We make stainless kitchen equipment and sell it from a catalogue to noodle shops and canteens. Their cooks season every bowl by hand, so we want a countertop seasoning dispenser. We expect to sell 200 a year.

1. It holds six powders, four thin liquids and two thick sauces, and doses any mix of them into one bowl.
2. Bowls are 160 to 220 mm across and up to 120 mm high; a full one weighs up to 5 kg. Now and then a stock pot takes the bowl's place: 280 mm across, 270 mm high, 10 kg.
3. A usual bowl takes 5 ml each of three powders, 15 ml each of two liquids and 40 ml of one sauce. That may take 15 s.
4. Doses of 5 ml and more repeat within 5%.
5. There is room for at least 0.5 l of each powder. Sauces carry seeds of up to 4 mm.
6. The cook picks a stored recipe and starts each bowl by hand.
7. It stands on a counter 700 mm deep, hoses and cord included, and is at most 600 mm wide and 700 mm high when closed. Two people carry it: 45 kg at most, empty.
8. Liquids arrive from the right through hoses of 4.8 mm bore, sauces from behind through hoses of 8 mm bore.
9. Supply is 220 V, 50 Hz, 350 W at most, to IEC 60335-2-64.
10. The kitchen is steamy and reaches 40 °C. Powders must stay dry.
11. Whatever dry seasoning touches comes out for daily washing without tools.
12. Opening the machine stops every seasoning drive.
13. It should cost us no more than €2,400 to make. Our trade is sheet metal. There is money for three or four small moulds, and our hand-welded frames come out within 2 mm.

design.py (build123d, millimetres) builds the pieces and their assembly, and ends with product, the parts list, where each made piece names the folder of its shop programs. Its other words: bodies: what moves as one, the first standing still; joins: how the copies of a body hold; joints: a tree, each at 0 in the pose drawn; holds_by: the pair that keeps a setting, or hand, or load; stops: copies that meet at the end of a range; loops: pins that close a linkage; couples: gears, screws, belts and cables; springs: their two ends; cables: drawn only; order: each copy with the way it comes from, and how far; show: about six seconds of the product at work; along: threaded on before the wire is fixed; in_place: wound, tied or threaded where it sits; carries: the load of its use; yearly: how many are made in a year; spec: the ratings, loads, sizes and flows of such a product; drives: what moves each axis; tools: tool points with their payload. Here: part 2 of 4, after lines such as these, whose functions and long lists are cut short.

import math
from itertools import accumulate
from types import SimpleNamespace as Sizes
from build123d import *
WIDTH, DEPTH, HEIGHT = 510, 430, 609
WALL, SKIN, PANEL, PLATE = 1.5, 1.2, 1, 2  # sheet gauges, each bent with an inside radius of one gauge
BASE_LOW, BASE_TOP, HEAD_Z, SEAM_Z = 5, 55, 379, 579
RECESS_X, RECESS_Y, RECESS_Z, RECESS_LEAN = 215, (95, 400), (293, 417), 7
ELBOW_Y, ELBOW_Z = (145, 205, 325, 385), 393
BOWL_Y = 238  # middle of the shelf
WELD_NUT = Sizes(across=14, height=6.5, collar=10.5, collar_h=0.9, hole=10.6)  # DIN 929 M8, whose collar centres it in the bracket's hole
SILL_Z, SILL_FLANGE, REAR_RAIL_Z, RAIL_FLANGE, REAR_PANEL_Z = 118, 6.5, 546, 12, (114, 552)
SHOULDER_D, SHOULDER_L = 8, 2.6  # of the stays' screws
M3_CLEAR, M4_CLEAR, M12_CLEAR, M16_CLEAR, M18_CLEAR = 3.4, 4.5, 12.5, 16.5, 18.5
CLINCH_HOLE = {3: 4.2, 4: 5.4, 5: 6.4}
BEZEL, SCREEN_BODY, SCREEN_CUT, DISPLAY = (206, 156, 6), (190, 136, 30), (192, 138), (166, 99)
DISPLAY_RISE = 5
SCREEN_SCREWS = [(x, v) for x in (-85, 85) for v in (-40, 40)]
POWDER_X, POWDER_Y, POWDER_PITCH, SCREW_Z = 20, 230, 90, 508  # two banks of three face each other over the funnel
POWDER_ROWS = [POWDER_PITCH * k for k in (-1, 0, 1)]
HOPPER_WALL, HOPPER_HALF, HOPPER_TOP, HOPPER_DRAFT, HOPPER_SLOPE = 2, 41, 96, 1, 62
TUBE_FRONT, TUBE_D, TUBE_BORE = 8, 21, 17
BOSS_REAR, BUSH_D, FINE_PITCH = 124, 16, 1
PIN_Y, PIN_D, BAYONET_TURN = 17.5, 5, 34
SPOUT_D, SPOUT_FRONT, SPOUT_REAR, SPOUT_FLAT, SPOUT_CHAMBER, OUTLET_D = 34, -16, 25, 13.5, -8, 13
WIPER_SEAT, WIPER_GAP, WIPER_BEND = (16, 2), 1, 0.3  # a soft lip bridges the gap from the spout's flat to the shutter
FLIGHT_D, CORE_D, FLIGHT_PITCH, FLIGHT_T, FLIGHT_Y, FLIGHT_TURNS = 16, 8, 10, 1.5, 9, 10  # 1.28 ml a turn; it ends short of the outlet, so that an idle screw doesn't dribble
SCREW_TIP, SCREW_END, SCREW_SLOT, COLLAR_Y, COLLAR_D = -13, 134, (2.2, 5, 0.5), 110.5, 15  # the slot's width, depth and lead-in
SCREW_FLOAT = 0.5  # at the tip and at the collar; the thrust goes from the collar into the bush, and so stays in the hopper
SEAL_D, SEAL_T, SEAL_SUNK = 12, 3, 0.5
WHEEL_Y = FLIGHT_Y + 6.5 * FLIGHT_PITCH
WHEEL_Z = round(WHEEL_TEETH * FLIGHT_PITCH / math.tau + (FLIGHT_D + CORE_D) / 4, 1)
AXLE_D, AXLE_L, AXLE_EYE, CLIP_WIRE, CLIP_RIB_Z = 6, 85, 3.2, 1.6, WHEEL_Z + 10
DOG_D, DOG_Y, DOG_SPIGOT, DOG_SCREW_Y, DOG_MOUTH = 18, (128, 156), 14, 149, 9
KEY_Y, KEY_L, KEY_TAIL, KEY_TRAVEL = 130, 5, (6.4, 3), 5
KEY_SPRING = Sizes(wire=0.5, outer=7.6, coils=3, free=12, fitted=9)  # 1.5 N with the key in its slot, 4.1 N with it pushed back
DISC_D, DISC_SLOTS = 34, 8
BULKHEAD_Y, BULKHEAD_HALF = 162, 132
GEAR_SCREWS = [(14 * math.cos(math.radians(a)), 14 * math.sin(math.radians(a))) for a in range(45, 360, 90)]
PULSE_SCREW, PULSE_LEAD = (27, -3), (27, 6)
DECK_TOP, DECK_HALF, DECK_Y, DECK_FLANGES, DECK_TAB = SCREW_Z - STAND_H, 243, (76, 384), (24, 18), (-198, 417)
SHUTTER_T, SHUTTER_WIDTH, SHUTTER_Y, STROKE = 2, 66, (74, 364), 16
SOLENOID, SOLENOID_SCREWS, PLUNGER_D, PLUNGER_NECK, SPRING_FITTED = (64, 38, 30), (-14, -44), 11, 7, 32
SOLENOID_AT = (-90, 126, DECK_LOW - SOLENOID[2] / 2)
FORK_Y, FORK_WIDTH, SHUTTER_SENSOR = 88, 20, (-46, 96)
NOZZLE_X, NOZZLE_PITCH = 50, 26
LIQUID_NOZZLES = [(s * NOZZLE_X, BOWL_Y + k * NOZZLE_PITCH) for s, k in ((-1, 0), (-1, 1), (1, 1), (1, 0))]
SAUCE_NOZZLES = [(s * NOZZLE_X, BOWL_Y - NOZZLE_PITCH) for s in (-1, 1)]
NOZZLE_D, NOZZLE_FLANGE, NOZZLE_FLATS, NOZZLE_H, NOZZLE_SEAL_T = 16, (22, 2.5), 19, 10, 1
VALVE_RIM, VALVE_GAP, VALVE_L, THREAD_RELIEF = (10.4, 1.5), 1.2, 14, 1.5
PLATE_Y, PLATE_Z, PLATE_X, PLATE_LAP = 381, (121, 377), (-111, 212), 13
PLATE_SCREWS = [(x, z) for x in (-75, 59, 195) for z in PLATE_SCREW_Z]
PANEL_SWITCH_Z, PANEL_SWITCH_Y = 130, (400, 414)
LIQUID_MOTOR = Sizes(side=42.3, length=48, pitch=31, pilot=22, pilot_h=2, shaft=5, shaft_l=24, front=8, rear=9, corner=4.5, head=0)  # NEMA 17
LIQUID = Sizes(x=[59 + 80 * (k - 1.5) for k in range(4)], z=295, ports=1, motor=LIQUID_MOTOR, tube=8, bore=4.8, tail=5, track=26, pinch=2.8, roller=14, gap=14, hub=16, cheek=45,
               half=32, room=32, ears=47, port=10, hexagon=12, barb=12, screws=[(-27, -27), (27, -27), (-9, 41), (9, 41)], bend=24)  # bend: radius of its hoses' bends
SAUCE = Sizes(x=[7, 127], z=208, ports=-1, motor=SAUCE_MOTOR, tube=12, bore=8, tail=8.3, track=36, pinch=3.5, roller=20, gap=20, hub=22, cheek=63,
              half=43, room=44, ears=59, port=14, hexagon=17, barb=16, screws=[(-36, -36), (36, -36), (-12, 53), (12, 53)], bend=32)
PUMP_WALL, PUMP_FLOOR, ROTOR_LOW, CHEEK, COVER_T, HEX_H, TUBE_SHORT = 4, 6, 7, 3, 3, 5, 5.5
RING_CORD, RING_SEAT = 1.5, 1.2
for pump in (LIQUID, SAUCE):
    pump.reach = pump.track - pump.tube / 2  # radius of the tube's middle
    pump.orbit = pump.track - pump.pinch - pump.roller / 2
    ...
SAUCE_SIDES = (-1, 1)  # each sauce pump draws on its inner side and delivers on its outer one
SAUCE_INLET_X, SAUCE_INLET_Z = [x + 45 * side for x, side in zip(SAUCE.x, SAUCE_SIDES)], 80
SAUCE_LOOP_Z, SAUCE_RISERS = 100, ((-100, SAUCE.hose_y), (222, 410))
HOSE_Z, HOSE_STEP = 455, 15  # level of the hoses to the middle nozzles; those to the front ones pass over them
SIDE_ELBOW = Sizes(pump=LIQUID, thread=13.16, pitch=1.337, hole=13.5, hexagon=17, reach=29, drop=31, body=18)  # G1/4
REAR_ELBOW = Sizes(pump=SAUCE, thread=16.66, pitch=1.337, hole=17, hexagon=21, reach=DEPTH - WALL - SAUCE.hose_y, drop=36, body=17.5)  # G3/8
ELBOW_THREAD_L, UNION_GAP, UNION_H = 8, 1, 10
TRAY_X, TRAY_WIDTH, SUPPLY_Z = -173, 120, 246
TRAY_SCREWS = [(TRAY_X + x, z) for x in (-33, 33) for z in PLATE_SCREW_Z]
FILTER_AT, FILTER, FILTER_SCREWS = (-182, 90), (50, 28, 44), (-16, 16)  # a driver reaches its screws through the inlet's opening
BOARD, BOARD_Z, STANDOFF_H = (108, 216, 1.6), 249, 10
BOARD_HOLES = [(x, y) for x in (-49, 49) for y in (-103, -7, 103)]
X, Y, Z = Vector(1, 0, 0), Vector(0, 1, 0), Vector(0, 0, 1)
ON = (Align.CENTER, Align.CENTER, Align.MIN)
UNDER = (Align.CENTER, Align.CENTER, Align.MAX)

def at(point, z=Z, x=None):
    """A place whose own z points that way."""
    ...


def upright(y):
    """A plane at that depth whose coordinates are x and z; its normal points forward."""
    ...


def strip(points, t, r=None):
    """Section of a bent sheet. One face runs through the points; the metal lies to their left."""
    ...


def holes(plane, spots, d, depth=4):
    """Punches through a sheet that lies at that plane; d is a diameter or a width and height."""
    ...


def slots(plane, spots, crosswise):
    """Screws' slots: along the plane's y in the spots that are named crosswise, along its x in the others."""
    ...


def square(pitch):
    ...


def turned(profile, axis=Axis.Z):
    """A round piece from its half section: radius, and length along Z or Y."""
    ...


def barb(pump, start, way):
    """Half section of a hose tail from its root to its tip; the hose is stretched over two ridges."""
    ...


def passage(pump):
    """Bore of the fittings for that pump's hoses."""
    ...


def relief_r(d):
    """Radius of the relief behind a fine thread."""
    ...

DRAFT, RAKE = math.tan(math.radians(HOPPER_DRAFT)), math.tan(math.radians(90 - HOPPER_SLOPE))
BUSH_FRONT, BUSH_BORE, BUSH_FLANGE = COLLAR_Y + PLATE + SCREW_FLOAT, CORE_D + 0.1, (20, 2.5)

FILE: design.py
BUSH_OUTSIDE = [(BUSH_D / 2 - 0.6, BUSH_FRONT), (BUSH_D / 2, BUSH_FRONT + 0.6), (BUSH_D / 2, BOSS_REAR), (BUSH_FLANGE[0] / 2, BOSS_REAR), (BUSH_FLANGE[0] / 2, BOSS_REAR + BUSH_FLANGE[1])]
SEAL_Y = BUSH_FRONT + SEAL_SUNK


def make_bush():
    """Screwed into the hopper by its knurled flange; the collar bears on its end, round the sunk seal."""
    with BuildPart() as bush:
        add(turned([(SEAL_D / 2, BUSH_FRONT), *BUSH_OUTSIDE, (BUSH_BORE / 2, BUSH_OUTSIDE[-1][1]), (BUSH_BORE / 2, SEAL_Y + SEAL_T), (SEAL_D / 2, SEAL_Y + SEAL_T)], Axis.Y))
        add(at((0, BOSS_REAR, 0), -Y) * ring(2 * relief_r(BUSH_D), BUSH_FLANGE[0], 0, THREAD_RELIEF), mode=Mode.SUBTRACT)
    return bush.part


SPOUT_SEAT, TIP_BORE, SPOUT_RING = TUBE_D + 0.25, CORE_D + 0.2, 20.5
SPOUT_GROOVE = (TUBE_D + 2 * RING_SEAT, 10.5, 12.5)  # diameter, from and to
SPOUT_INSIDE = [(SPOUT_SEAT / 2 + 0.5, SPOUT_REAR), (SPOUT_SEAT / 2, SPOUT_REAR - 1), (SPOUT_SEAT / 2, TUBE_FRONT), (TUBE_BORE / 2 + 0.25, TUBE_FRONT), (TUBE_BORE / 2 + 0.25, SPOUT_CHAMBER)]
SPOUT_OUTSIDE = [(SPOUT_D / 2 - 1, SPOUT_FRONT), (SPOUT_D / 2, SPOUT_FRONT + 1), (SPOUT_D / 2, SPOUT_REAR)]
BAYONET_X, BAYONET_Z, BAYONET_SLOT, BAYONET_CATCH = -6.5, -6, 6.4, PIN_D + 0.4


def make_spout():
    """Goes on turned aside and is twisted onto the hopper's pin, where an O-ring keeps it tight; the shutter under its flat keeps it from turning back."""
    with BuildPart() as spout:
        add(turned([(0, SPOUT_FRONT), *SPOUT_OUTSIDE, *SPOUT_INSIDE, (TIP_BORE / 2, SPOUT_CHAMBER), (TIP_BORE / 2, SCREW_TIP - SCREW_FLOAT), (0, SCREW_TIP - SCREW_FLOAT)], Axis.Y))
        groove, front, rear = SPOUT_GROOVE
        add(turned([(0, front), (groove / 2, front), (groove / 2, rear), (0, rear)], Axis.Y), mode=Mode.SUBTRACT)
        split(bisect_by=Plane.XY.offset(-SPOUT_FLAT), keep=Keep.TOP)
        Cylinder(OUTLET_D / 2, SPOUT_D, align=UNDER, mode=Mode.SUBTRACT)
        with Locations((0, 0, -SPOUT_FLAT)):
            Cylinder(WIPER_SEAT[0] / 2, WIPER_SEAT[1], align=ON, mode=Mode.SUBTRACT)
        with BuildSketch(Plane.XY.offset(BAYONET_Z)):
            with Locations((BAYONET_X / 2, PIN_Y)):
                SlotCenterToCenter(-BAYONET_X, BAYONET_CATCH)
            with Locations((BAYONET_X, (PIN_Y + SPOUT_REAR + 6) / 2)):
                SlotCenterToCenter(SPOUT_REAR + 6 - PIN_Y, BAYONET_SLOT, rotation=90)
        extrude(amount=-SPOUT_D, mode=Mode.SUBTRACT)
    return spout.part


DOG_PROFILE = [(DOG_D / 2 - 0.4, DOG_Y[0]), (DOG_D / 2, DOG_Y[0] + 0.4), (DOG_D / 2, DOG_Y[1] - 2), (DOG_SPIGOT / 2, DOG_Y[1] - 2), (DOG_SPIGOT / 2, DOG_Y[1] - 0.3), (DOG_SPIGOT / 2 - 0.3, DOG_Y[1])]
DOG_BORE, DOG_SLOT = 8.02, (KEY_L + KEY_TRAVEL + 1, PLATE + 0.5)
DOG_SLOT_Y = KEY_Y + (KEY_L + KEY_TRAVEL) / 2
DOG_FRONT = [(DOG_MOUTH / 2 + 0.5, DOG_Y[0]), (DOG_MOUTH / 2, DOG_Y[0] + 0.5), (DOG_MOUTH / 2, SCREW_END + 1)]  # its play takes up a hopper that lies 0.5 off the gearbox's axis
DOG_REAR = [(DOG_BORE / 2 + 0.3, DOG_Y[1]), (DOG_BORE / 2, DOG_Y[1] - 0.3), (DOG_BORE / 2, SCREW_END + 1)]


def make_drive_dog():
    with BuildPart() as dog:
        add(turned([*DOG_PROFILE, *DOG_REAR, *DOG_FRONT[::-1]], Axis.Y))
        with BuildSketch(Plane.YZ):
            with Locations((DOG_SLOT_Y, 0)):
                SlotOverall(*DOG_SLOT)  # its ends are the key's stops
        extrude(amount=DOG_D, both=True, mode=Mode.SUBTRACT)
        with Locations((0, DOG_SCREW_Y, 0)):
            Cylinder(2, DOG_D, align=ON, mode=Mode.SUBTRACT)  # M4
    return dog.part


def make_drive_key():
    """A screw that comes at any angle pushes it back; it springs into the screw's slot within the motor's first half turn."""
    with BuildPart() as key:
        with BuildSketch():
            Rectangle(DOG_D, KEY_L, align=(Align.CENTER, Align.MIN))
            with Locations((0, KEY_L)):
                Trapezoid(*KEY_TAIL, 80, align=(Align.CENTER, Align.MIN))  # stands in the spring, which centres the key
        extrude(amount=PLATE / 2, both=True)
    return key.part


def make_key_spring():
    return ring(KEY_SPRING.outer - 2 * KEY_SPRING.wire, KEY_SPRING.outer, 0, KEY_SPRING.fitted)


def make_pulse_disc():
    with BuildPart() as disc:
        with BuildSketch():
            Circle(DISC_D / 2)
            Circle(DOG_SPIGOT / 2 + 0.1, mode=Mode.SUBTRACT)
            with PolarLocations(DISC_D / 2 - 4, DISC_SLOTS):
                Circle(2, mode=Mode.SUBTRACT)
        extrude(amount=PANEL)
    return disc.part


# ---- Roller pumps, bought with their motors, and their plate; all ----
def pump_room(pump, wall=0):
    """The round track, and the wider room in which the tube's legs reach the ports; with a wall, the head's outside."""
    r, wide, top = pump.track + wall, pump.track + 2 + wall, pump.room + wall
    with BuildSketch() as room:
        with BuildLine():
            ThreePointArc((-r, 0), (0, -r), (r, 0))
            Polyline((r, 0), (r, 6), (wide, 14), (wide, top), (-wide, top), (-wide, 14), (-r, 6), (-r, 0))
        make_face()
        fillet([v for v in room.vertices() if v.Y > 10], 5.5)
    return room.sketch


def make_pump_housing(pump):
    with BuildPart() as housing:
        with BuildSketch():
            with Locations((0, (pump.ears - pump.half) / 2)):
                RectangleRounded(2 * pump.half, pump.ears + pump.half, 5)
            with Locations(*pump.screws):
                Circle(M4_CLEAR / 2, mode=Mode.SUBTRACT)
        extrude(amount=PUMP_WALL)
        with BuildSketch():
            add(pump_room(pump, PUMP_WALL))
        extrude(amount=pump.height)
        with BuildSketch(Plane.XY.offset(PUMP_FLOOR)):
            add(pump_room(pump))
        extrude(amount=pump.height, mode=Mode.SUBTRACT)
        Cylinder(pump.motor.pilot / 2, pump.motor.pilot_h, align=ON, mode=Mode.SUBTRACT)
        Hole(pump.motor.shaft / 2 + 1)
        with BuildSketch(upright(pump.top)):
            with Locations(*[(s * pump.reach, pump.height) for s in (-1, 1)]):
                SlotCenterToCenter(2 * (pump.height - pump.middle), pump.port, rotation=90)  # the tube lifts out with its two ports
        extrude(amount=2 * PUMP_WALL, mode=Mode.SUBTRACT)
    return housing.part


def make_pump_cover(pump):
    """Own origin: on the housing's rim. It twists off by its rib; its catches are left undrawn."""
    with BuildPart() as cover:
        with BuildSketch():
            add(pump_room(pump, PUMP_WALL))
        extrude(amount=COVER_T)
        with BuildSketch(Plane.XY.offset(COVER_T)):
            SlotOverall(pump.cheek, 4)
        extrude(amount=4)
    return cover.part


def make_pump_rotor(pump):
    """Its three rollers are drawn in one with it."""
    with BuildPart() as rotor:
        with Locations((0, 0, ROTOR_LOW), (0, 0, ROTOR_LOW + CHEEK + pump.gap)):
            Cylinder(pump.cheek / 2, CHEEK, align=ON)
        with Locations((0, 0, pump.middle)):
            Cylinder(pump.hub / 2, pump.gap)
            with PolarLocations(pump.orbit, 3, 30):
                Cylinder(pump.roller / 2, pump.gap)
        Cylinder(pump.motor.shaft / 2, pump.motor.shaft_l, align=ON, mode=Mode.SUBTRACT)
    return rotor.part


def make_pump_plate():
    """Motors in front, wet heads behind. The flange at its left keeps splashes off the board, and laps the splash wall."""
    (left, right), (low, high), face = PLATE_X, PLATE_Z, upright(PLATE_Y)
    with BuildPart() as plate:
        with BuildSketch(Plane.XY.offset(low - PLATE_LAP)):
            add(strip([(left, DEPTH - 4), (left, PLATE_Y), (right, PLATE_Y)], PLATE))
        extrude(amount=high - low + PLATE_LAP)
        with Locations((left, DEPTH, low)):
            Box(10, 2 * SILL_FLANGE + 3, 2 * PLATE_LAP, align=UNDER, mode=Mode.SUBTRACT)  # clears the sill's flange
        with Locations((right, PLATE_Y, high)):
            Box(16, 10, 16, mode=Mode.SUBTRACT)  # passes the rear liquid elbow's nut
        add(slots(face, PLATE_SCREWS, PLATE_SCREWS[1::2]), mode=Mode.SUBTRACT)
        for pump in (LIQUID, SAUCE):
            add(holes(face, [(x, pump.z) for x in pump.x], (pump.motor.side + 1.5,) * 2), mode=Mode.SUBTRACT)
            add(holes(face, pump_screws(pump), CLINCH_HOLE[4]), mode=Mode.SUBTRACT)
        add(holes(Plane.YZ.offset(left), [(y, PANEL_SWITCH_Z) for y in PANEL_SWITCH_Y], CLINCH_HOLE[3]), mode=Mode.SUBTRACT)
    return plate.part


def pump_screws(pump):
    return [(x + a, pump.z + pump.ports * b) for x in pump.x for a, b in pump.screws]


# ---- Electrics; all ----
def make_electrical_tray():
    low, high = PLATE_Z
    with BuildPart() as tray:
        with BuildSketch(upright(PLATE_Y)):
            with Locations((TRAY_X, (low + high) / 2)):
                RectangleRounded(TRAY_WIDTH, high - low, 4)
            for spots, d in (([(TRAY_X + b, SUPPLY_Z + a) for a, b in SUPPLY_HOLES], M4_CLEAR), ([(TRAY_X + x, BOARD_Z + y) for x, y in BOARD_HOLES], CLINCH_HOLE[3])):
                with Locations(*spots):
                    Circle(d / 2, mode=Mode.SUBTRACT)
        extrude(amount=WALL, dir=Y)
        add(slots(upright(PLATE_Y), TRAY_SCREWS, TRAY_SCREWS[1::2]), mode=Mode.SUBTRACT)
    return tray.part


BOARD_CORNER, BOARD_HOLE = 2, 3.2


def make_controller_board():
    with BuildPart() as board:
        with BuildSketch():
            RectangleRounded(*BOARD[:2], BOARD_CORNER)
            with Locations(*BOARD_HOLES):
                Circle(BOARD_HOLE / 2, mode=Mode.SUBTRACT)
        extrude(amount=BOARD[2])
    return board.part


# ---- Bought units, to their data sheets, except the button ----
SUPPLY_L = 215  # length
SUPPLY_W = 115  # width
SUPPLY_H = 30  # height
SUPPLY_HOLES = [[-75, -25], [-75, 25], [75, -25], [75, 25]]  # threaded holes in the base, x and y
SUPPLY_THREAD = 4  # their thread
SUPPLY_SCREW_IN = 4  # how deep a screw may enter the base
SUPPLY_ENDS = 9  # screw terminals
SUPPLY_PITCH = 9.5  # terminals, centre to centre
SUPPLY_STEP = 17  # length of the terminals' end
SUPPLY_VENTS = [14, 12]  # ventilation holes along and across
SUPPLY_VENT_X = 26.5  # middle of the ventilation holes
SUPPLY_FAN = [60]  # fan diameter; none if it cools by itself


def make_supply():
    edge = SUPPLY_L / 2 - SUPPLY_STEP  # the cover ends here, the terminals begin
    low = Align.CENTER, Align.CENTER, Align.MIN
    with BuildPart() as supply:
        with Locations((-SUPPLY_STEP / 2, 0, 0)):
            Box(SUPPLY_L - SUPPLY_STEP, SUPPLY_W, SUPPLY_H, align=low)
        Box(SUPPLY_L, SUPPLY_W, 1.5, align=low)
        with Locations(Location((edge, SUPPLY_W / 2 - 5, SUPPLY_H / 2), (0, 90, 0))):
            Cylinder(2.5, 4, align=low)  # trims the output voltage
        with Locations((SUPPLY_VENT_X, 0, SUPPLY_H)):
            with GridLocations(8, 8, *SUPPLY_VENTS):
                Cylinder(2.5, 2, mode=Mode.SUBTRACT)
        for fan in SUPPLY_FAN:
            with BuildSketch(Plane.XY.offset(SUPPLY_H)):
                with Locations((-SUPPLY_L / 2 + fan / 2 + 8, 0)):
                    for r in (1, 0.78, 0.56):
                        Circle(r * fan / 2)
                        Circle(r * fan / 2 - 4, mode=Mode.SUBTRACT)
                    Rectangle(fan, 3, mode=Mode.SUBTRACT)
                    Rectangle(3, fan, mode=Mode.SUBTRACT)
            extrude(amount=-1, mode=Mode.SUBTRACT)
        with Locations(*[(x, y, 0) for x, y in SUPPLY_HOLES]):
            Cylinder(SUPPLY_THREAD / 2, SUPPLY_SCREW_IN, align=low, mode=Mode.SUBTRACT)
    return supply.part


def make_supply_terminals():
    middle, side = SUPPLY_L / 2 - SUPPLY_STEP / 2, -SUPPLY_W / 2 + 3 + SUPPLY_ENDS * SUPPLY_PITCH / 2
    with BuildPart() as terminals:
        with Locations((middle - 1, side, 1.5)):
            Box(SUPPLY_STEP - 2, SUPPLY_ENDS * SUPPLY_PITCH + 1.5, SUPPLY_H - 14.5, align=ON)
            with GridLocations(0, SUPPLY_PITCH, 1, SUPPLY_ENDS + 1):
                Box(SUPPLY_STEP - 2, 1.5, SUPPLY_H - 6.5, align=ON)  # barriers
        with Locations((middle, side, SUPPLY_H - 10.5)), GridLocations(0, SUPPLY_PITCH, 1, SUPPLY_ENDS):
            Cylinder(SUPPLY_PITCH * 0.35, 2.5, align=UNDER)  # terminal screws
            Box(SUPPLY_PITCH * 0.6, 1, 1.6, mode=Mode.SUBTRACT)
    return terminals.part


def make_supply_cover():
    edge = SUPPLY_L / 2 - SUPPLY_STEP
    with BuildPart() as cover:
        with Locations((edge + 0.3, -SUPPLY_W / 2 + 3 + SUPPLY_ENDS * SUPPLY_PITCH / 2, SUPPLY_H - 0.5)):
            Box(SUPPLY_STEP - 0.3, SUPPLY_ENDS * SUPPLY_PITCH + 1.5, 1.2, align=(Align.MIN, Align.CENTER, Align.MAX))
        with Locations((SUPPLY_L / 2, -SUPPLY_W / 2 + 3 + SUPPLY_ENDS * SUPPLY_PITCH / 2, SUPPLY_H - 0.5)):
            Box(1.2, SUPPLY_ENDS * SUPPLY_PITCH + 1.5, 7, align=(Align.MAX, Align.CENTER, Align.MAX))
    return cover.part


INLET_W = 50  # overall width
INLET_H = 51.5  # overall height
INLET_CORE = 31  # width of the flange without its screw lugs
INLET_T = 3  # flange thickness
INLET_CUT_W = 27.5  # cut-out width
INLET_CUT_H = 47.5  # cut-out height
INLET_CUT_R = 2  # largest corner radius of the cut-out
INLET_SCREWS = [-20, 20]  # screws from the middle, along x; none if it snaps in
INLET_SCREW = 3.4  # screw hole, countersunk for M3
INLET_INLET_Y = -13.5  # middle of the inlet from the middle of the cut-out
INLET_FUSE_Y = [0.3]  # middle of the fuse drawer; none without a fuse
INLET_SWITCH_Y = 14  # middle of the switch
INLET_TILT = 9  # the rocker's tilt to either side
INLET_BEHIND = 24  # depth of the body behind the panel's outside
INLET_TAB = 4.8  # tab width, 0.8 thick
INLET_TAB_L = 8  # tab length
INLET_MOUTH = [(-12.3, -8.3), (12.3, -8.3), (12.3, 3.3), (7.3, 8.3), (-7.3, 8.3), (-12.3, 3.3)]  # IEC 60320 C14
INLET_FLOOR = INLET_T - 16.5  # the pins stand on it
INLET_PINS, INLET_PIN = [(-7, INLET_INLET_Y - 2), (7, INLET_INLET_Y - 2), (0, INLET_INLET_Y + 2)], (2, 4, 15)


def make_inlet():
    with BuildPart() as inlet:
        with BuildSketch():
            RectangleRounded(INLET_CORE, INLET_H, 2)
            for x in INLET_SCREWS:
                with Locations((x, 0)):
                    Circle(INLET_W / 2 - abs(x))
            make_hull()
        extrude(amount=INLET_T)
        with BuildSketch():
            RectangleRounded(INLET_CUT_W - 0.4, INLET_CUT_H - 0.4, INLET_CUT_R + 0.3)
        extrude(amount=-INLET_BEHIND)
        with BuildSketch(Plane.XY.offset(INLET_T)):
            with Locations((0, INLET_INLET_Y)):
                Polygon(*INLET_MOUTH, align=None)
        extrude(amount=INLET_FLOOR - INLET_T, mode=Mode.SUBTRACT)
        with Locations(*[(x, y, INLET_FLOOR) for x, y in INLET_PINS]):
            Box(*INLET_PIN, align=ON)
        with Locations(*[(x, y, -INLET_BEHIND) for x, y in INLET_PINS], *[(x, INLET_SWITCH_Y + y, -INLET_BEHIND) for x in (-4, 4) for y in (-3.5, 3.5)]):
            Box(0.8, INLET_TAB, 2 * INLET_TAB_L)
        with Locations((0, INLET_SWITCH_Y, INLET_T)):
            Box(19.2, 13, 18, mode=Mode.SUBTRACT)  # the rocker's well
        for x in INLET_SCREWS:
            with Locations((x, 0, INLET_T)):
                CounterSinkHole(INLET_SCREW / 2, 3.4, counter_sink_angle=90)
        for y in INLET_FUSE_Y:
            with BuildSketch(Plane.XY.offset(INLET_T)):
                with Locations((0, y)):
                    Rectangle(24, 8)
                    Rectangle(23, 7, mode=Mode.SUBTRACT)
                with Locations((0, y - 3)):
                    Rectangle(7, 2)  # notch to pull the drawer out
            extrude(amount=-1.5, mode=Mode.SUBTRACT)
    return inlet.part


def make_inlet_rocker():
    with BuildPart() as rocker:
        with BuildSketch(Plane.XZ):
            Polygon((-8.8, 3.2), (0, 1.8), (8.8, 3.2), (8.2, -3), (-8.2, -3), align=None)
        extrude(amount=6.3, both=True)
    return rocker.part


CORD_D, CORD_Y, PLUG_X = 7.2, 520, 60  # the cord lies behind the cabinet
CONNECTOR_NOSE, CONNECTOR_GRIP, CONNECTOR_SLEEVE = 18, 28, 18
CORD_START = INLET_FLOOR + INLET_PIN[2]
PLUG_D, PLUG_NOSE, PLUG_DEEP, PLUG_BODY, PLUG_SLEEVE, PLUG_GRIP = 39.5, 36.8, 17.5, 38, 24, (22, 15)  # CEE 7/4
PLUG_PIN, PLUG_PIN_L, PLUG_APART, PLUG_CHANNEL, PLUG_RIBS = 4.8, 19, 19, 15.2, 5
CORD_END = PLUG_BODY + PLUG_SLEEVE - 12


def make_cord_connector():
    """IEC 60320 C13, drawn plugged in; its contacts grip the pins."""
    shoulder = INLET_FLOOR + CONNECTOR_NOSE
    with BuildPart() as connector:
        with BuildSketch(Plane.XY.offset(INLET_FLOOR)):
            with Locations((0, INLET_INLET_Y)):
                Polygon(*INLET_MOUTH, align=None)
            offset(amount=-0.4)
        extrude(amount=CONNECTOR_NOSE)
        for z, size in ((shoulder, (27, 18, 3)), (shoulder + CONNECTOR_GRIP, (21, 15, 5))):
            with BuildSketch(Plane.XY.offset(z)):
                with Locations((0, INLET_INLET_Y)):
                    RectangleRounded(*size)
        loft()
        with Locations((0, INLET_INLET_Y, shoulder + CONNECTOR_GRIP)):
            Cone(CORD_D / 2 + 3, CORD_D / 2 + 1.5, CONNECTOR_SLEEVE, align=ON)
        with Locations((0, INLET_INLET_Y, CORD_START - 5)):  # the cord's cores reach the pins
            Cylinder(CORD_D / 2, 2 * (CONNECTOR_GRIP + CONNECTOR_SLEEVE), align=ON, mode=Mode.SUBTRACT)
        with Locations(*[(x, y, INLET_FLOOR) for x, y in INLET_PINS]):
            Box(INLET_PIN[0] - 0.04, INLET_PIN[1], INLET_PIN[2] + 0.5, align=ON, mode=Mode.SUBTRACT)
    return connector.part


def make_plug():
    with BuildPart() as plug:
        with BuildSketch():
            Circle(PLUG_NOSE / 2)
            with Locations((-PLUG_NOSE / 2, 0), (PLUG_NOSE / 2, 0)):
                Rectangle(5, 5.4, mode=Mode.SUBTRACT)  # grooves for the socket's guide ribs
            with Locations((0, PLUG_CHANNEL + 10), (0, -PLUG_CHANNEL - 10)):
                Rectangle(9, 20, mode=Mode.SUBTRACT)  # channels for its earth clips
        extrude(amount=PLUG_DEEP)
        with Locations((0, 0, PLUG_DEEP)):
            Cylinder(PLUG_D / 2, 4, align=ON)
        with BuildSketch(Plane.XY.offset(PLUG_DEEP + 4)):
            Circle(PLUG_D / 2)
        with BuildSketch(Plane.XY.offset(PLUG_BODY)):
            RectangleRounded(*PLUG_GRIP, 6)
        loft()
        with Locations((0, 0, PLUG_BODY)):
            Cylinder(CORD_D / 2 + 1, PLUG_SLEEVE, align=ON)
        for k in range(PLUG_RIBS):
            with Locations((0, 0, PLUG_BODY + (k + 0.5) * PLUG_SLEEVE / PLUG_RIBS)):
                Cylinder(CORD_D / 2 + 3 - 0.3 * k, 0.6 * PLUG_SLEEVE / PLUG_RIBS)
        with Locations((0, 0, CORD_END)):
            Cylinder(CORD_D / 2, PLUG_SLEEVE, align=ON, mode=Mode.SUBTRACT)
    return plug.part


def make_plug_contacts():
    with BuildPart() as contacts:
        with Locations((-PLUG_APART / 2, 0), (PLUG_APART / 2, 0)):
            Cylinder(PLUG_PIN / 2, PLUG_PIN_L, align=UNDER)
        fillet(contacts.edges().group_by(Axis.Z)[0], 0.35 * PLUG_PIN)
        with Locations(*[(0, s * (PLUG_CHANNEL + 0.4), 1) for s in (-1, 1)]):
            Box(5, 0.8, PLUG_DEEP - 1, align=ON)  # earth strips
    return contacts.part


FAN_S = 80  # side of the square frame
FAN_T = 25  # depth of the frame
FAN_P = 71.5  # pitch of the four screw holes
FAN_HOLE = 4.3  # screw hole
FAN_FL = 4  # thickness of each of the two flanges
FAN_BORE = 76.4  # air duct's inner diameter
FAN_HUB = 35  # rotor hub's diameter
FAN_BLADES = 7  # blades
FAN_ARMS = 4  # struts that hold the motor
FAN_ARM = 3  # depth of the struts
FAN_WIRE = 1.4  # lead's outer diameter


def make_fan_frame():
    with BuildPart() as frame:
        with BuildSketch(Plane.XY, Plane.XY.offset(FAN_T - FAN_FL)):
            RectangleRounded(FAN_S, FAN_S, (FAN_S - FAN_P) * 0.42)
        extrude(amount=FAN_FL)
        with Locations((0, 0, FAN_T / 2)):
            Cylinder(FAN_S / 2 - 0.2, FAN_T)
            Cylinder(FAN_BORE / 2, FAN_T, mode=Mode.SUBTRACT)
        with Locations((0, 0, FAN_ARM / 2)):
            Cylinder(FAN_HUB / 2, FAN_ARM)  # motor's base, with the circuit board inside
        reach = (FAN_BORE + 1 - FAN_HUB) / 2 + 1
        for k in range(FAN_ARMS):
            with Locations(Location((0, 0, 0), (0, 0, 360 / FAN_ARMS * k - 90)) * Location((FAN_HUB / 2 - 1 + reach / 2, 0, FAN_ARM / 2))):
                Box(reach, 2 * FAN_WIRE + 1.4, FAN_ARM)
        with Locations(*[(x, y, FAN_T / 2) for x in (-FAN_P / 2, FAN_P / 2) for y in (-FAN_P / 2, FAN_P / 2)]):
            Cylinder(FAN_HOLE / 2, FAN_T, mode=Mode.SUBTRACT)
        with Locations((0, -FAN_HUB / 2 + 1 - FAN_S / 2, FAN_WIRE / 2)):
            Box(2 * FAN_WIRE + 0.1, FAN_S, FAN_WIRE + 0.1, mode=Mode.SUBTRACT)  # the leads' channel, out through the flange
    return frame.part


def make_fan_rotor():
    low, high = FAN_ARM + 0.4, FAN_T - 0.5
    tall, tip = high - low - 0.8, FAN_BORE / 2 - 0.012 * FAN_S - 0.1
    with BuildPart() as blade:
        for r, lean in ((FAN_HUB / 2 - 0.6, 48), (tip + 2, 28)):
            c, s = math.cos(math.radians(lean)), math.sin(math.radians(lean))
            half = tall / s / 2 * 0.94
            with BuildSketch(Plane((r, 0, (low + high) / 2), (0, c, s), (1, 0, 0))):
                with BuildLine():
                    ThreePointArc((-half, 0), (0, half * 0.14 + 0.5 + FAN_S / 150), (half, 0))
                    ThreePointArc((half, 0), (0, half * 0.14), (-half, 0))
                make_face()
        loft()
        with Locations((0, 0, (low + high) / 2)):
            Cylinder(tip, high - low, mode=Mode.INTERSECT)
    with BuildPart() as rotor:
        with Locations((0, 0, (low + high) / 2)):
            Cylinder(FAN_HUB / 2, high - low)
        fillet(rotor.edges().group_by(Axis.Z)[-1], FAN_HUB * 0.04)
        for k in range(FAN_BLADES):
            add(blade.part.rotate(Axis.Z, 360 / FAN_BLADES * k))
    return rotor.part


def make_fan_leads():
    start, end = -FAN_HUB / 2 + 0.9, -FAN_S / 2 - 12  # the first 12 mm of about 300
    with BuildPart() as leads:
        with Locations(*[Location((x, (start + end) / 2, FAN_WIRE / 2), (90, 0, 0)) for x in (-FAN_WIRE / 2, FAN_WIRE / 2)]):
            Cylinder(FAN_WIRE / 2 - 0.02, start - end)
    return leads.part


DUST_FILTER, DUST_FILTER_T, DUST_MAT = (83.5, 9), 2.5, (78, 4)  # side and depth; its flange; diameter and thickness of the mat


def make_fan_filter():
    """Flange and snap-on grille, drawn as one."""
    side, depth = DUST_FILTER
    with BuildPart() as frame:
        with BuildSketch():
            RectangleRounded(side, side, 6)
            with Locations(*square(FAN_P)):
                Circle(M4_CLEAR / 2, mode=Mode.SUBTRACT)
        extrude(amount=DUST_FILTER_T)
        Cylinder(DUST_MAT[0] / 2 + 2, depth, align=ON)
        Hole(FAN_BORE / 2 - 1)
        with Locations((0, 0, DUST_FILTER_T)):
            Cylinder(DUST_MAT[0] / 2, DUST_MAT[1], align=ON, mode=Mode.SUBTRACT)
        with Locations((0, 0, depth)), PolarLocations(0, 3, angular_range=180):
            Box(DUST_MAT[0], 2, depth - DUST_FILTER_T - DUST_MAT[1], align=UNDER)
    return frame.part


def make_filter_mat():
    with BuildPart() as mat:
        with Locations((0, 0, DUST_FILTER_T)):
            Cylinder(DUST_MAT[0] / 2, DUST_MAT[1], align=ON)
    return mat.part


BUTTON_BARREL = 22  # barrel thread, major diameter
BUTTON_HEAD = 25  # head diameter
BUTTON_HEAD_H = 2.2  # head height
BUTTON_BUTTON = 20  # button diameter
BUTTON_RAISE = 0.3  # how far the button stands above the head
BUTTON_TRAVEL = 3  # button travel
BUTTON_THREAD_L = 16  # threaded length behind the panel's front
BUTTON_DEPTH = 30  # depth behind the panel's front, without the tabs
BUTTON_TABS = [[-5.5, 0], [0, 0], [5.5, 0]]  # tabs' places, x and y
BUTTON_TAB_L = 7  # tab length
BUTTON_NUT = 25  # nut across flats
BUTTON_PANEL = SKIN  # panel thickness for which the nut is drawn


def make_button_body():
    with BuildPart() as body:
        with Locations((0, 0, BUTTON_HEAD_H / 2)):
            Cylinder(BUTTON_HEAD / 2, BUTTON_HEAD_H)
        chamfer(body.edges().sort_by(Axis.Z)[-1], 0.8)
        with Locations((0, 0, -BUTTON_THREAD_L / 2)):
            Cylinder(BUTTON_BARREL / 2, BUTTON_THREAD_L)
        with Locations((0, 0, -BUTTON_DEPTH / 2)):
            Cylinder(BUTTON_BARREL / 2 - 1, BUTTON_DEPTH)  # plastic switch block
        with Locations(*[(x, y, -BUTTON_DEPTH - BUTTON_TAB_L / 2) for x, y in BUTTON_TABS]):
            Box(0.5, 2.2 if BUTTON_BARREL < 14 else 2.8, BUTTON_TAB_L)
        with Locations(*[Location((x, y, -BUTTON_DEPTH - BUTTON_TAB_L + 2), (0, 90, 0)) for x, y in BUTTON_TABS]):
            Cylinder(0.6, 1, mode=Mode.SUBTRACT)
        with Locations((0, 0, BUTTON_HEAD_H - 2.6 - BUTTON_TRAVEL)):
            Cylinder(BUTTON_BUTTON / 2 + 0.1, 9, align=(Align.CENTER, Align.CENTER, Align.MIN), mode=Mode.SUBTRACT)
    return body.part


def make_button_cap():
    with BuildPart() as button:
        with Locations((0, 0, BUTTON_HEAD_H - 2.5)):
            Cylinder(BUTTON_BUTTON / 2, 2.5 + BUTTON_RAISE, align=(Align.CENTER, Align.CENTER, Align.MIN))
        fillet(button.edges().sort_by(Axis.Z)[-1], 0.25)
    return button.part


def make_button_nut():
    with BuildPart() as nut:
        with BuildSketch(Plane.XY.offset(-BUTTON_PANEL)):
            RegularPolygon(BUTTON_NUT / 2, 6, major_radius=False)
            Circle(BUTTON_BARREL / 2 + 0.04, mode=Mode.SUBTRACT)
        extrude(amount=-3)
    return nut.part


HINGE_L = 50  # length along the pin
HINGE_W = 50  # width, open flat
HINGE_T = 6  # leaf thickness
HINGE_K = 13  # barrel diameter
HINGE_PIN = 6  # pin diameter
HINGE_HAND = 1  # 1 left: the fixed leaf at the left, seen from the front with the longer barrel at the bottom; -1 right
HINGE_SPLIT = 31  # length of the fixed leaf's barrel
HINGE_PX = 30  # screw pitch across the pin
HINGE_PY = 30  # screw pitch along the pin
HINGE_HOLE = 5.3  # screw hole
HINGE_SINK = 11.2  # countersink diameter


def hinge_helper(side, low, high):
    """A leaf whose barrel reaches from low to high along the pin."""
    inner = HINGE_K / 2 + 0.3
    with BuildPart() as leaf:
        with Locations((side * (HINGE_W / 2 + inner) / 2, 0, HINGE_T / 2)):
            Box(HINGE_W / 2 - inner, HINGE_L, HINGE_T)
        fillet(leaf.edges().filter_by(Axis.Z).sort_by(lambda e: side * e.center().X)[-2:], 3)
        chamfer(leaf.faces().sort_by(Axis.Z)[-1].edges().sort_by(lambda e: side * e.center().X)[1:], 0.6)
        with Locations((side * (inner + 0.1) / 2, (low + high) / 2, HINGE_T / 2)):
            Box(inner + 0.1, high - low, HINGE_T)
        with Locations(Location((0, (low + high) / 2, HINGE_K / 2), (90, 0, 0))):
            Cylinder(HINGE_K / 2, high - low)
            Cylinder(HINGE_PIN / 2 + 0.02, high - low, mode=Mode.SUBTRACT)
        with Locations((side * HINGE_PX / 2, -HINGE_PY / 2, HINGE_T), (side * HINGE_PX / 2, HINGE_PY / 2, HINGE_T)):
            CounterSinkHole(HINGE_HOLE / 2, HINGE_SINK / 2, counter_sink_angle=90)
    return leaf.part


def make_hinge_fixed_leaf():
    return hinge_helper(-HINGE_HAND, -HINGE_L / 2, HINGE_SPLIT - HINGE_L / 2)


def make_hinge_moving_leaf():
    return hinge_helper(HINGE_HAND, HINGE_SPLIT - HINGE_L / 2 + 0.2, HINGE_L / 2)


def make_hinge_pin():
    with BuildPart() as pin:
        with Locations(Location((0, 0, HINGE_K / 2), (90, 0, 0))):
            Cylinder(HINGE_PIN / 2, HINGE_L - 1)  # held in the fixed leaf; the moving one rubs on it
    return pin.part


FOOT_D = 30  # diameter at the product
FOOT_D2 = 25.2  # diameter at the floor
FOOT_H = 15  # height of the foot, without the stud
FOOT_STUD = 8  # stud thread: M
FOOT_L = 20  # stud length
FOOT_PLATE = 2  # plate thickness


def make_foot_stud():
    with BuildPart() as stud:
        with Locations((0, 0, FOOT_L / 2)):
            Cylinder(FOOT_STUD / 2, FOOT_L)
        chamfer(stud.edges().group_by(Axis.Z)[-1], FOOT_STUD * 0.1)
        with Locations((0, 0, -FOOT_PLATE / 2)):
            Cylinder(FOOT_D / 2 - 1, FOOT_PLATE)
    return stud.part


def make_foot():
    with BuildPart() as foot:
        with Locations((0, 0, -FOOT_H / 2)):
            Cone(FOOT_D2 / 2, FOOT_D / 2, FOOT_H)
        fillet(foot.edges().group_by(Axis.Z)[0], 0.06 * FOOT_D)
        with Locations((0, 0, -FOOT_PLATE / 2)):
            Cylinder(FOOT_D / 2 - 1, FOOT_PLATE, mode=Mode.SUBTRACT)  # rubber reaches round the plate's edge
    return foot.part


DECK_RING = Sizes(hole=30, bore=24, outside=37, flange=2.2, groove=WALL)
SMALL_RING = Sizes(hole=20, bore=15, outside=25, flange=2, groove=1.5)
FLOOR_RING = Sizes(hole=20, bore=15, outside=24, flange=2, groove=PANEL)


def make_grommet(size):
    with BuildPart() as grommet:
        with Locations((0, 0, size.flange / 2), (0, 0, -size.groove - size.flange / 2)):
            Cylinder(size.outside / 2, size.flange)
        fillet(grommet.edges(), 0.4 * size.flange)
        Cylinder(size.hole / 2, size.groove, align=UNDER)  # the groove that the panel sits in
        Hole(size.bore / 2)
        fillet(grommet.edges().filter_by(GeomType.CIRCLE).filter_by(lambda e: abs(e.radius - size.bore / 2) < 0.01), 0.2 * size.flange)
    return grommet.part


RING_HOLE = 4.3  # hole in the ring
RING_B = 8  # ring's outer diameter
RING_T = 0.75  # ring thickness
RING_F = 7  # from the stud's axis to the sleeve
RING_H = 10  # sleeve length
RING_BARREL = 3.3  # barrel's outer diameter; its bore is BARREL - 2 T
RING_BARRELL = 4.8  # barrel length
RING_SLEEVE = 4.3  # sleeve diameter before crimping


def make_ring_terminal():
    with BuildPart() as terminal:
        with BuildSketch():
            Circle(RING_B / 2)
            with Locations((RING_F / 2 - 0.1, 0)):
                Rectangle(RING_F - 0.2, 0.85 * RING_BARREL)  # the neck, which runs into the barrel
            Circle(RING_HOLE / 2, mode=Mode.SUBTRACT)
        extrude(amount=RING_T)
        with BuildSketch(Plane.YZ.offset(RING_F - 0.8)):
            with Locations((0, RING_BARREL / 2)):
                Circle(RING_BARREL / 2)
                Circle(RING_BARREL / 2 - RING_T, mode=Mode.SUBTRACT)
        extrude(amount=RING_BARRELL)
    return terminal.part

def make_ring_sleeve():
    with BuildPart() as sleeve:
        with BuildSketch(Plane.YZ.offset(RING_F)):
            with Locations((0, RING_BARREL / 2)):
                Circle(RING_SLEEVE / 2)
                Circle(RING_BARREL / 2 + 0.03, mode=Mode.SUBTRACT)
        extrude(amount=RING_H)
        fillet(sleeve.edges().filter_by(GeomType.CIRCLE).group_by(Axis.X)[-1].sort_by(SortBy.RADIUS)[-1], 0.2)
    return sleeve.part


THUMB_D = 4  # thread diameter, major
THUMB_PITCH = 0.7  # thread pitch, coarse
THUMB_HEAD = 16  # head diameter
THUMB_K = 3.5  # height of the knurled disc
THUMB_H = 9.5  # height over the seat, with the collar
THUMB_COLLAR = 8  # collar diameter; hidden in the disc in the low form
THUMB_N = 46  # grooves of the knurl


def make_thumb_screw(length, height=THUMB_H):
    top = (Align.CENTER, Align.CENTER, Align.MAX)
    with BuildPart() as screw:
        with Locations((0, 0, height)):
            Cylinder(THUMB_HEAD / 2, THUMB_K, align=top)
        chamfer(screw.edges(), THUMB_K * 0.12)
        with Locations((0, 0, height - THUMB_K / 2)), PolarLocations(THUMB_HEAD / 2, THUMB_N):
            Box(0.6, 0.6, THUMB_K, rotation=(0, 0, 45), mode=Mode.SUBTRACT)  # straight knurl
        with Locations((0, 0, height - THUMB_K / 2)):
            Cylinder(THUMB_COLLAR / 2, height - THUMB_K / 2, align=top)
        Cylinder(THUMB_D / 2, length, align=top)
        chamfer(screw.faces().sort_by(Axis.Z)[0].edges(), THUMB_PITCH * 0.6)
    return screw.part


def stepper_slice(motor, top, tall):
    with BuildPart() as block:
        with BuildSketch(Plane.XY.offset(top)) as section:
            Rectangle(motor.side, motor.side)
            chamfer(section.vertices(), motor.corner)
            if motor.head and top < 0:  # room for the heads of the flange's screws
                with PolarLocations(motor.pitch / math.sqrt(2), 4, 45):
                    Circle(motor.head, mode=Mode.SUBTRACT)
                    Rectangle(motor.side, 2 * motor.head, align=(Align.MIN, Align.CENTER), mode=Mode.SUBTRACT)
        extrude(amount=-tall)
    return block.part


def make_stepper_caps(motor):
    with BuildPart() as caps:
        add(stepper_slice(motor, 0, motor.front))
        Cylinder(motor.pilot / 2, motor.pilot_h, align=ON)
        with Locations((0, 0, motor.pilot_h)):
            Hole(motor.shaft / 2 + 0.1, motor.pilot_h + motor.front - 1)
        add(stepper_slice(motor, motor.rear - motor.length, motor.rear))
    return caps.part


def make_stepper_stator(motor):
    return stepper_slice(motor, -motor.front, motor.length - motor.front - motor.rear)


def d_shaft(d, low, high):
    with BuildPart() as shaft:
        add(turned([(0, low), (d / 2, low), (d / 2, high - 0.4), (d / 2 - 0.4, high), (0, high)]))
        with Locations((0, d - 0.5, high)):
            Box(d, d, 30, mode=Mode.SUBTRACT)
    return shaft.part


def make_stepper_shaft(motor):
    return d_shaft(motor.shaft, 1.2 - motor.front, motor.shaft_l)


GEARBOX, GEAR_MOTOR_L = (36, 27), 40


def make_gearbox():
    with BuildPart() as box:
        Cylinder(GEARBOX[0] / 2, GEARBOX[1], align=UNDER)
        Cylinder(11, 2, align=ON)
        with Locations((0, 0, 2)):
            Hole(4.1, 14)
        with Locations(*GEAR_SCREWS):
            Cylinder(1.5, 7, align=UNDER, mode=Mode.SUBTRACT)
    return box.part


def make_gear_motor():
    with BuildPart() as motor:
        add(stepper_slice(LIQUID_MOTOR, -GEARBOX[1], GEAR_MOTOR_L))
        with Locations((0, LIQUID_MOTOR.side / 2, 7 - GEARBOX[1] - GEAR_MOTOR_L)):
            Box(14, 8, 7)  # socket and plug of its lead
    return motor.part


def make_gearbox_shaft():
    return d_shaft(8, -11.8, 20)


def make_screen():
    with BuildPart() as screen:
        with BuildSketch():
            RectangleRounded(*BEZEL[:2], 3)
        extrude(amount=BEZEL[2])
        chamfer(screen.edges().group_by(Axis.Z)[-1], 1)
        with Locations((0, DISPLAY_RISE, BEZEL[2])):
            Box(*DISPLAY, 2, align=UNDER, mode=Mode.SUBTRACT)
        with BuildSketch():
            RectangleRounded(*SCREEN_BODY[:2], 3)
        extrude(amount=-SCREEN_BODY[2])
        with Locations(*[(x, v, -SCREEN_BODY[2]) for x, v in SCREEN_SCREWS]):
            Cylinder(2, 8, align=ON, mode=Mode.SUBTRACT)
        with Locations((-40, -50, -SCREEN_BODY[2])):
            Box(22, 10, 8, align=UNDER)  # plug for 24 V and RS-485
    return screen.part


def make_screen_glass():
    with BuildPart() as glass:
        with Locations((0, DISPLAY_RISE, BEZEL[2] - 2)):
            Box(*DISPLAY, 1.2, align=ON)
    return glass.part


def hexagon(across, height, bore=0):
    with BuildPart() as nut:
        with BuildSketch():
            RegularPolygon(across / 2, 6, major_radius=False)
            if bore:
                Circle(bore / 2, mode=Mode.SUBTRACT)
        extrude(amount=height)
    return nut.part


def make_elbow(elbow):
    """Bulkhead elbow: hexagon and body on +z, a hose tail along -y, and on the liquids' one another along -z."""
    pump, root = elbow.pump, elbow.drop - elbow.pump.barb
    bore, neck = passage(pump) / 2, pump.tube / 2 + 1.5
    end = [(elbow.thread / 2, -ELBOW_THREAD_L), *barb(pump, -ELBOW_THREAD_L, -1) * (elbow is SIDE_ELBOW)]
    with BuildPart() as piece:
        add(hexagon(elbow.hexagon, HEX_H))
        add(turned([(0, elbow.reach), (neck + 1, elbow.reach), (neck + 1, 0), (elbow.thread / 2, 0), *end, (0, end[-1][1])]))
        with Locations((0, 0, elbow.reach)):
            Sphere(elbow.body / 2, rotation=(0, 90, 0))
            add(turned([(0, 0), (neck, 0), (neck, -root), *barb(pump, -root, -1), (0, -elbow.drop)], Axis.Y))
            Cylinder(bore, 60, align=UNDER, mode=Mode.SUBTRACT)
            add(turned([(0, bore + 0.5), (bore - 0.1, bore + 0.5), (bore - 0.1, -elbow.drop), (0, -elbow.drop)], Axis.Y), mode=Mode.SUBTRACT)
    return piece.part


UNION_DEEP = ELBOW_THREAD_L - WALL + UNION_GAP


def make_union():
    """A female hose tail, which clamps a sauce elbow in the sill and seals on its end."""
    with BuildPart() as union:
        add(hexagon(REAR_ELBOW.hexagon, UNION_H))
        add(turned([(0, UNION_H), *barb(SAUCE, UNION_H, 1), (0, UNION_H + SAUCE.barb)]))
        Hole(passage(SAUCE) / 2)
        Cylinder(REAR_ELBOW.thread / 2, UNION_DEEP, align=ON, mode=Mode.SUBTRACT)
    return union.part


def make_port(pump):
    """A straight connector with a hose tail at each end; its hexagon seats on the housing."""
    thread = pump.top - pump.room
    stem = thread + 4
    with BuildPart() as port:
        add(hexagon(pump.hexagon, HEX_H))
        add(turned([(0, HEX_H + pump.barb), *barb(pump, HEX_H, 1)[::-1], (pump.port / 2, HEX_H), (pump.port / 2, -thread), (pump.tail / 2, -thread), *barb(pump, -stem, -1), (0, -stem - pump.barb)]))
        Hole(passage(pump) / 2)
    return port.part


def rounded(points, radius):
    """Straights and arcs through the corners; a bend is as wide as its legs allow."""
    points = [Vector(*p) for p in points]
    legs = [b - a for a, b in zip(points, points[1:])]
    wants = [0, *(radius * math.tan(math.radians(a.get_angle(b)) / 2) for a, b in zip(legs, legs[1:])), 0]
    edges, last = [], points[0]
    for k in range(1, len(points) - 1):
        before, after = legs[k - 1], legs[k]
        if wants[k] < 0.01:
            continue
        back = wants[k] * min(1, (before.length - 0.5) / (wants[k - 1] + wants[k]), (after.length - 0.5) / (wants[k] + wants[k + 1]))
        entry, leave = points[k] - before.normalized() * back, points[k] + after.normalized() * back
        edges += [Edge.make_line(last, entry), Edge.make_tangent_arc(entry, before, leave)]
        last = leave
    return edges + [Edge.make_line(last, points[-1])]


def swept_hose(pump, edges):
    with BuildPart() as hose:
        with BuildSketch(Plane(edges[0] @ 0, z_dir=edges[0] % 0)):
            Circle(pump.tube / 2)
            Circle(pump.bore / 2, mode=Mode.SUBTRACT)
        sweep(path=Wire(edges))
    return hose.part


def make_pump_tube(pump):
    r, end, z = pump.reach, pump.room - TUBE_SHORT, pump.middle  # one roller at least pinches it shut against the track; drawn round
    return swept_hose(pump, [Edge.make_line((-r, end, z), (-r, 0, z)), Edge.make_three_point_arc((-r, 0, z), (0, -r, z), (r, 0, z)), Edge.make_line((r, 0, z), (r, end, z))])


def port_end(pump, x):
    """Where a hose ends on a pump's port."""
    return x, pump.hose_y, pump.z + pump.ports * (pump.top + HEX_H + 1)


def suction_way(k):
    y, x = ELBOW_Y[k], LIQUID.x[k] - LIQUID.reach
    plan = [[(148, y), (148, 292), (64, 292), (38, 318), (x, 318)], [(165, y), (165, 308), (66, 308), (42, 332), (x, 332)], [(x, y)], [(181, y)]][k]  # behind the funnel's way
    return [(*p, ELBOW_Z) for p in [(RECESS_X - ELBOW_THREAD_L - 1, y), *plan, (x, LIQUID.hose_y)]] + [port_end(LIQUID, x)]


def delivery_way(pump, k, nozzle):
    x, z = pump.x[k] + pump.reach * (1 if pump is LIQUID else SAUCE_SIDES[k]), HOSE_Z + HOSE_STEP * (BOWL_Y - nozzle[1]) / NOZZLE_PITCH
    riser = (x, pump.hose_y) if pump is LIQUID else SAUCE_RISERS[k]
    loop = [] if pump is LIQUID else [(x, pump.hose_y, SAUCE_LOOP_Z), (*riser, SAUCE_LOOP_Z)]
    across = [(nozzle[0], 335, z)] * (x * nozzle[0] < 0)  # behind the funnel
    return [port_end(pump, x), *loop, (*riser, z), *across, (*nozzle, z), (*nozzle, HEAD_Z - NOZZLE_SEAL_T + NOZZLE_H + 1)]


SUCTION_WAYS = [suction_way(k) for k in range(4)]
DELIVERY_WAYS = [delivery_way(LIQUID, k, p) for k, p in enumerate(LIQUID_NOZZLES)]
SAUCE_SUCTION_WAYS = [[(inlet - side * (REAR_ELBOW.drop - SAUCE.barb + 1), SAUCE.hose_y, SAUCE_INLET_Z), (x - side * SAUCE.reach, SAUCE.hose_y, SAUCE_INLET_Z), port_end(SAUCE, x - side * SAUCE.reach)]
                      for inlet, x, side in zip(SAUCE_INLET_X, SAUCE.x, SAUCE_SIDES)]
SAUCE_DELIVERY_WAYS = [delivery_way(SAUCE, k, p) for k, p in enumerate(SAUCE_NOZZLES)]


def make_hose(pump, way):
    return swept_hose(pump, rounded(way, pump.bend))


def make_hose_clip(pump):
    """A nylon clip whose toothed jaws are pinched shut by hand and twisted open again."""
    with BuildPart() as clip:
        with BuildSketch(Plane.XY.offset(1.5)):
            Circle(pump.tube / 2 + 1)
            with Locations((0, -pump.tube / 2 - 1)):
                Rectangle(6, 3)
            Circle(pump.tube / 2 - 0.2, mode=Mode.SUBTRACT)
        extrude(amount=5)
    return clip.part


def clip_places(ways):
    return [at(a, Vector(b) - Vector(a)) for way in ways for a, b in (way[:2], way[:-3:-1])]


def make_drip_valve():
    """Own origin: on its seat."""
    r, t = VALVE_RIM[0] / 2, VALVE_RIM[1]
    return turned([(2.1, -VALVE_L), (2.7, -VALVE_L), (3.6, -t), (r, -t), (r, 0), (3, 0), (3, -t)])  # its lips are shut at rest; drawn open


def make_wiper():
    """Own origin: on the spout's flat. Its thin lip presses on the shutter with about 0.3 N."""
    (d, deep), bore, low = WIPER_SEAT, OUTLET_D / 2, -WIPER_GAP - WIPER_BEND
    return turned([(bore, deep), (d / 2 + 0.1, deep), (d / 2 + 0.1, 0), (bore + 0.4, 0), (d / 2, low), (d / 2 - 0.4, low), (bore, 0)])


def make_lip_seal():
    r, front = SEAL_D / 2 + 0.05, SEAL_Y
    lip = CORE_D / 2 - 0.15
    return turned([(r, front), (r, front + SEAL_T), (lip + 0.7, front + SEAL_T), (lip, front + 0.8), (lip + 0.5, front + 0.3), (lip + 1.2, front + 1.8), (r - 0.7, front + 1.8), (r - 0.7, front)], Axis.Y)


def make_wheel_axle():
    """ISO 2341 B; own origin under its head."""
    r = AXLE_D / 2
    with BuildPart() as pin:
        add(turned([(0, -AXLE_L), (r - 0.6, -AXLE_L), (r, 1.5 - AXLE_L), (r, 0), (5, 0), (5, 1), (4, 2), (0, 2)]))
        with Locations(at((0, 0, AXLE_EYE - AXLE_L), X)):
            Cylinder(CLIP_WIRE / 2 + 0.02, 2 * AXLE_D, mode=Mode.SUBTRACT)
    return pin.part


def make_axle_clip():
    """DIN 11024; own origin in the pin's cross hole."""
    grip, loop, bend, y = (AXLE_D + CLIP_WIRE) / 2, 2.4 * CLIP_WIRE, 2 * CLIP_WIRE, 3.2 * CLIP_WIRE
    x = math.sqrt((grip + bend) ** 2 - y ** 2)  # the bends before and behind the pin have their centres at (-x, y) and (x, y)
    back = -x - math.sqrt((bend + loop) ** 2 - (y - loop) ** 2)
    f, g, tip = loop / (loop + bend), grip / (grip + bend), 36 + back - loop - CLIP_WIRE / 2
    with BuildPart() as clip:
        with BuildLine():
            Line((tip, 0), (back, 0))
            arc = TangentArc((back, 0), (back + f * (-x - back), loop + f * (y - loop)), tangent=(-1, 0))
            for end in ((-g * x, g * y), (g * x, g * y), (x + 0.77 * bend, y - 0.64 * bend)):
                arc = TangentArc(arc @ 1, end, tangent=arc % 1)
        with BuildSketch(Plane.YZ.offset(tip)):
            Circle(CLIP_WIRE / 2)
        sweep()
    return clip.part


def make_o_ring(bore):
    with BuildPart() as ring:
        Torus((bore + RING_CORD) / 2, RING_CORD / 2)
    return ring.part


def ring(bore, outside, low, high):
    return turned([(bore / 2, low), (outside / 2, low), (outside / 2, high), (bore / 2, high)])


def make_barrel_sensor(length, d=12):
    """With a fine thread; it senses at z = 0, and its lead leaves the other end."""
    return turned([(0, 0), (d / 2 - 0.5, 0), (d / 2, -0.5), (d / 2, 2 - length), (3, 2 - length), (3, -length), (0, -length)])


def make_pulse_switch():
    """A slotted optical switch, in the powder unit's coordinates; its lead leaves through the peg that locates it."""
    disc = DOG_Y[1] - 1.5
    with BuildPart() as switch:
        with Locations((11, BULKHEAD_Y, 0)):
            Box(10, 13, 7, align=(Align.MIN, Align.MAX, Align.CENTER))
        with Locations((21, BULKHEAD_Y, 1.5)):
            Box(11, 6, 18, align=(Align.MIN, Align.MAX, Align.CENTER))
        with Locations((10, disc, 0)):
            Box(8.5, 4, 10, align=(Align.MIN, Align.CENTER, Align.CENTER), mode=Mode.SUBTRACT)
        with Locations(at((PULSE_LEAD[0], BULKHEAD_Y, PULSE_LEAD[1]), Y)):
            Cylinder(3, 1.2, align=ON)
        with Locations(at((PULSE_SCREW[0], BULKHEAD_Y, PULSE_SCREW[1]), Y)):
            Cylinder(1.6, 20, mode=Mode.SUBTRACT)
    return switch.part


def make_panel_switch():
    """A flat inductive switch; own origin on the pump plate's flange."""
    with BuildPart() as switch:
        with Locations((0, DEPTH - 1, 0)):
            Box(10, 36, 16, align=(Align.MAX, Align.MAX, Align.CENTER))
        with Locations(*[at((0, y, 0), X) for y in PANEL_SWITCH_Y]):
            Cylinder(1.6, 30, mode=Mode.SUBTRACT)
    return switch.part


def make_solenoid_frame():
    """Own origin: where the plunger leaves it; the plunger is drawn in toward -x."""
    length, width, height = SOLENOID
    with BuildPart() as frame:
        Box(length, width, height, align=(Align.MAX, Align.CENTER, Align.CENTER))
        with Locations((-3, 0, 0)):
            Box(length - 6, width, height - 10, align=(Align.MAX, Align.CENTER, Align.CENTER), mode=Mode.SUBTRACT)
        with Locations(at((-3, 0, 0), X)):
            Cylinder(height / 2 - 3, length - 6, align=UNDER)  # coil
        with Locations(at((0, 0, 0), X)):
            Cylinder(PLUNGER_D / 2 + 0.1, 50, align=UNDER, mode=Mode.SUBTRACT)
        with Locations(*[(x, 0, -height / 2) for x in SOLENOID_SCREWS]):
            Cylinder(2, 5, align=ON, mode=Mode.SUBTRACT)
    return frame.part


def make_solenoid_plunger():
    """The shutter's fork stands in its neck; with the shutter lifted off, its end stops on the deck's flange."""
    r, neck, fork = PLUNGER_D / 2, PLUNGER_NECK / 2, SOLENOID_AT[1] - FORK_Y
    head, end = fork + SHUTTER_T + 0.4, SOLENOID_AT[1] - DECK_Y[0] - WALL - 0.3
    with BuildPart() as plunger:
        with Locations(at((0, 0, 0), X)):
            add(turned([(0, -33), (r, -33), (r, SPRING_FITTED), (8, SPRING_FITTED), (8, SPRING_FITTED + 2), (r, SPRING_FITTED + 2), (r, fork - 0.8), (r - 0.8, fork), (neck, fork),
                        (neck, head), (r - 0.8, head), (r, head + 0.8), (r, end), (0, end)]))
    return plunger.part


FILTER_CORE, FILTER_TAB, FILTER_POLES = (FILTER[0] + 4, 26, 13), (FILTER[0] + 16, 0.8, 6.3), [(0, y, FILTER[1] / 2) for y in (-8, 8)]


def make_filter_pole():
    """Live or neutral, from its line tab to its load tab."""
    with BuildPart() as pole:
        Box(*FILTER_TAB)
    return pole.part


def make_filter_insulator():
    with BuildPart() as insulator:
        with Locations((0, 0, FILTER[1] / 2)):
            Box(*FILTER_CORE)
        with Locations(*FILTER_POLES):
            Box(*FILTER_TAB, mode=Mode.SUBTRACT)
    return insulator.part


def make_filter():
    length, height, width = FILTER
    with BuildPart() as can:
        with BuildSketch():
            RectangleRounded(length, width, 4)
        extrude(amount=height)
        with Locations((0, 0, height / 2)):
            Box(*FILTER_CORE, mode=Mode.SUBTRACT)
        with Locations(*[(x, 0) for x in FILTER_SCREWS]):
            Cylinder(2, 6, align=ON, mode=Mode.SUBTRACT)
    return can.part


def make_screw(d, length, head="button"):
    """ISO 7380 button or ISO 10642 countersunk head."""
    across, high, key = {"button": (1.9 * d, 0.55 * d, {3: 2, 4: 2.5}), "sunk": (2.24 * d, 0, {3: 2, 5: 3})}[head]
    top = {"button": [(across / 2, 0), (across / 2, 0.2 * high), (0.42 * across, 0.6 * high), (0.26 * across, high)], "sunk": [(across / 2, 0)]}[head]
    with BuildPart() as screw:
        add(turned([(0, -length), (0.39 * d, -length), (d / 2, 0.12 * d - length), (d / 2, -0.62 * d * (head == "sunk")), *top, (0, high)]))
        with Locations((0, 0, high - 0.4 * d)):
            add(hexagon(key[d], d), mode=Mode.SUBTRACT)
    return screw.part


def make_shoulder_screw():
    """Own origin: where its shoulder seats."""
    top = SHOULDER_L + 2
    with BuildPart() as screw:
        add(turned([(0, -5), (1.6, -5), (2, -4.5), (2, 0), (SHOULDER_D / 2, 0), (SHOULDER_D / 2, SHOULDER_L), (7, SHOULDER_L), (7, top - 0.5), (6.5, top), (0, top)]))
        with Locations((0, 0, top - 2.5)):
            add(hexagon(3, 3), mode=Mode.SUBTRACT)
    return screw.part


def make_lock_nut():
    """ISO 10511 M4."""
    with BuildPart() as nut:
        add(hexagon(7, 3.2, 4))
        add(turned([(2, 3.2), (3.3, 3.2), (3.3, 4.5), (2.8, 5), (2, 5)]))
    return nut.part


def make_weld_nut():
    """DIN 929 M8, drawn as welded; own origin on the sheet."""
    with BuildPart() as nut:
        add(hexagon(WELD_NUT.across, WELD_NUT.height - WELD_NUT.collar_h, FOOT_STUD))
        add(ring(FOOT_STUD, WELD_NUT.collar, -WELD_NUT.collar_h, 0))
    return nut.part


def make_cable_tie():
    """Closed round the harness; its head stands on the grommet."""
    with BuildPart() as tie:
        with BuildSketch():
            Circle(12.2)
            with Locations((0, -14)):
                Rectangle(6, 5)
            Circle(11, mode=Mode.SUBTRACT)
        extrude(amount=3.6)
    return tie.part


def make_set_screw(d, length):
    with BuildPart() as screw:
        add(turned([(0, -length), (0.39 * d, -length), (d / 2, 0.12 * d - length), (d / 2, 0), (0, 0)]))
        with Locations((0, 0, -2)):
            add(hexagon(d / 2, d), mode=Mode.SUBTRACT)
    return screw.part


def make_clinch_nut(d):
    across, high = {3: (6.3, 1.5), 4: (7.9, 2), 5: (8.7, 2)}[d]
    return turned([(d / 2, -0.9), (CLINCH_HOLE[d] / 2, -0.9), (CLINCH_HOLE[d] / 2, 0), (across / 2, 0), (across / 2, high), (d / 2, high)])


def make_pin(d, length):
    return turned([(0, 0), (0.4 * d, 0), (d / 2, 0.4), (d / 2, length - 0.4), (0.4 * d, length), (0, length)])


# ---- Places ----
HERE = Location()
BANKS = [Location((s * POWDER_X, POWDER_Y, SCREW_Z), -90 * s) for s in (-1, 1)]
UNITS = [bank * Pos(row, 0) for bank in BANKS for row in POWDER_ROWS]
GEARS = [unit * at((0, BULKHEAD_Y + PLATE, 0), -Y) for unit in UNITS]
WHEELS = [unit * at((0, WHEEL_Y, WHEEL_Z), X) for unit in UNITS]
AXLES = [wheel * Location((0, 0, HOPPER_HALF - (HOPPER_TOP - WHEEL_Z - 5) * DRAFT), 90) for wheel in WHEELS]
PULLER = at(SOLENOID_AT, -Z, -Y)
NOZZLES = [Pos(*p, HEAD_Z - NOZZLE_SEAL_T) for p in LIQUID_NOZZLES + SAUCE_NOZZLES]
for pump in (LIQUID, SAUCE):
    pump.heads = [at((x, PLATE_Y + PLATE, pump.z), Y, X * -pump.ports) for x in pump.x]
HEADS = [(pump, head) for pump in (LIQUID, SAUCE) for head in pump.heads]
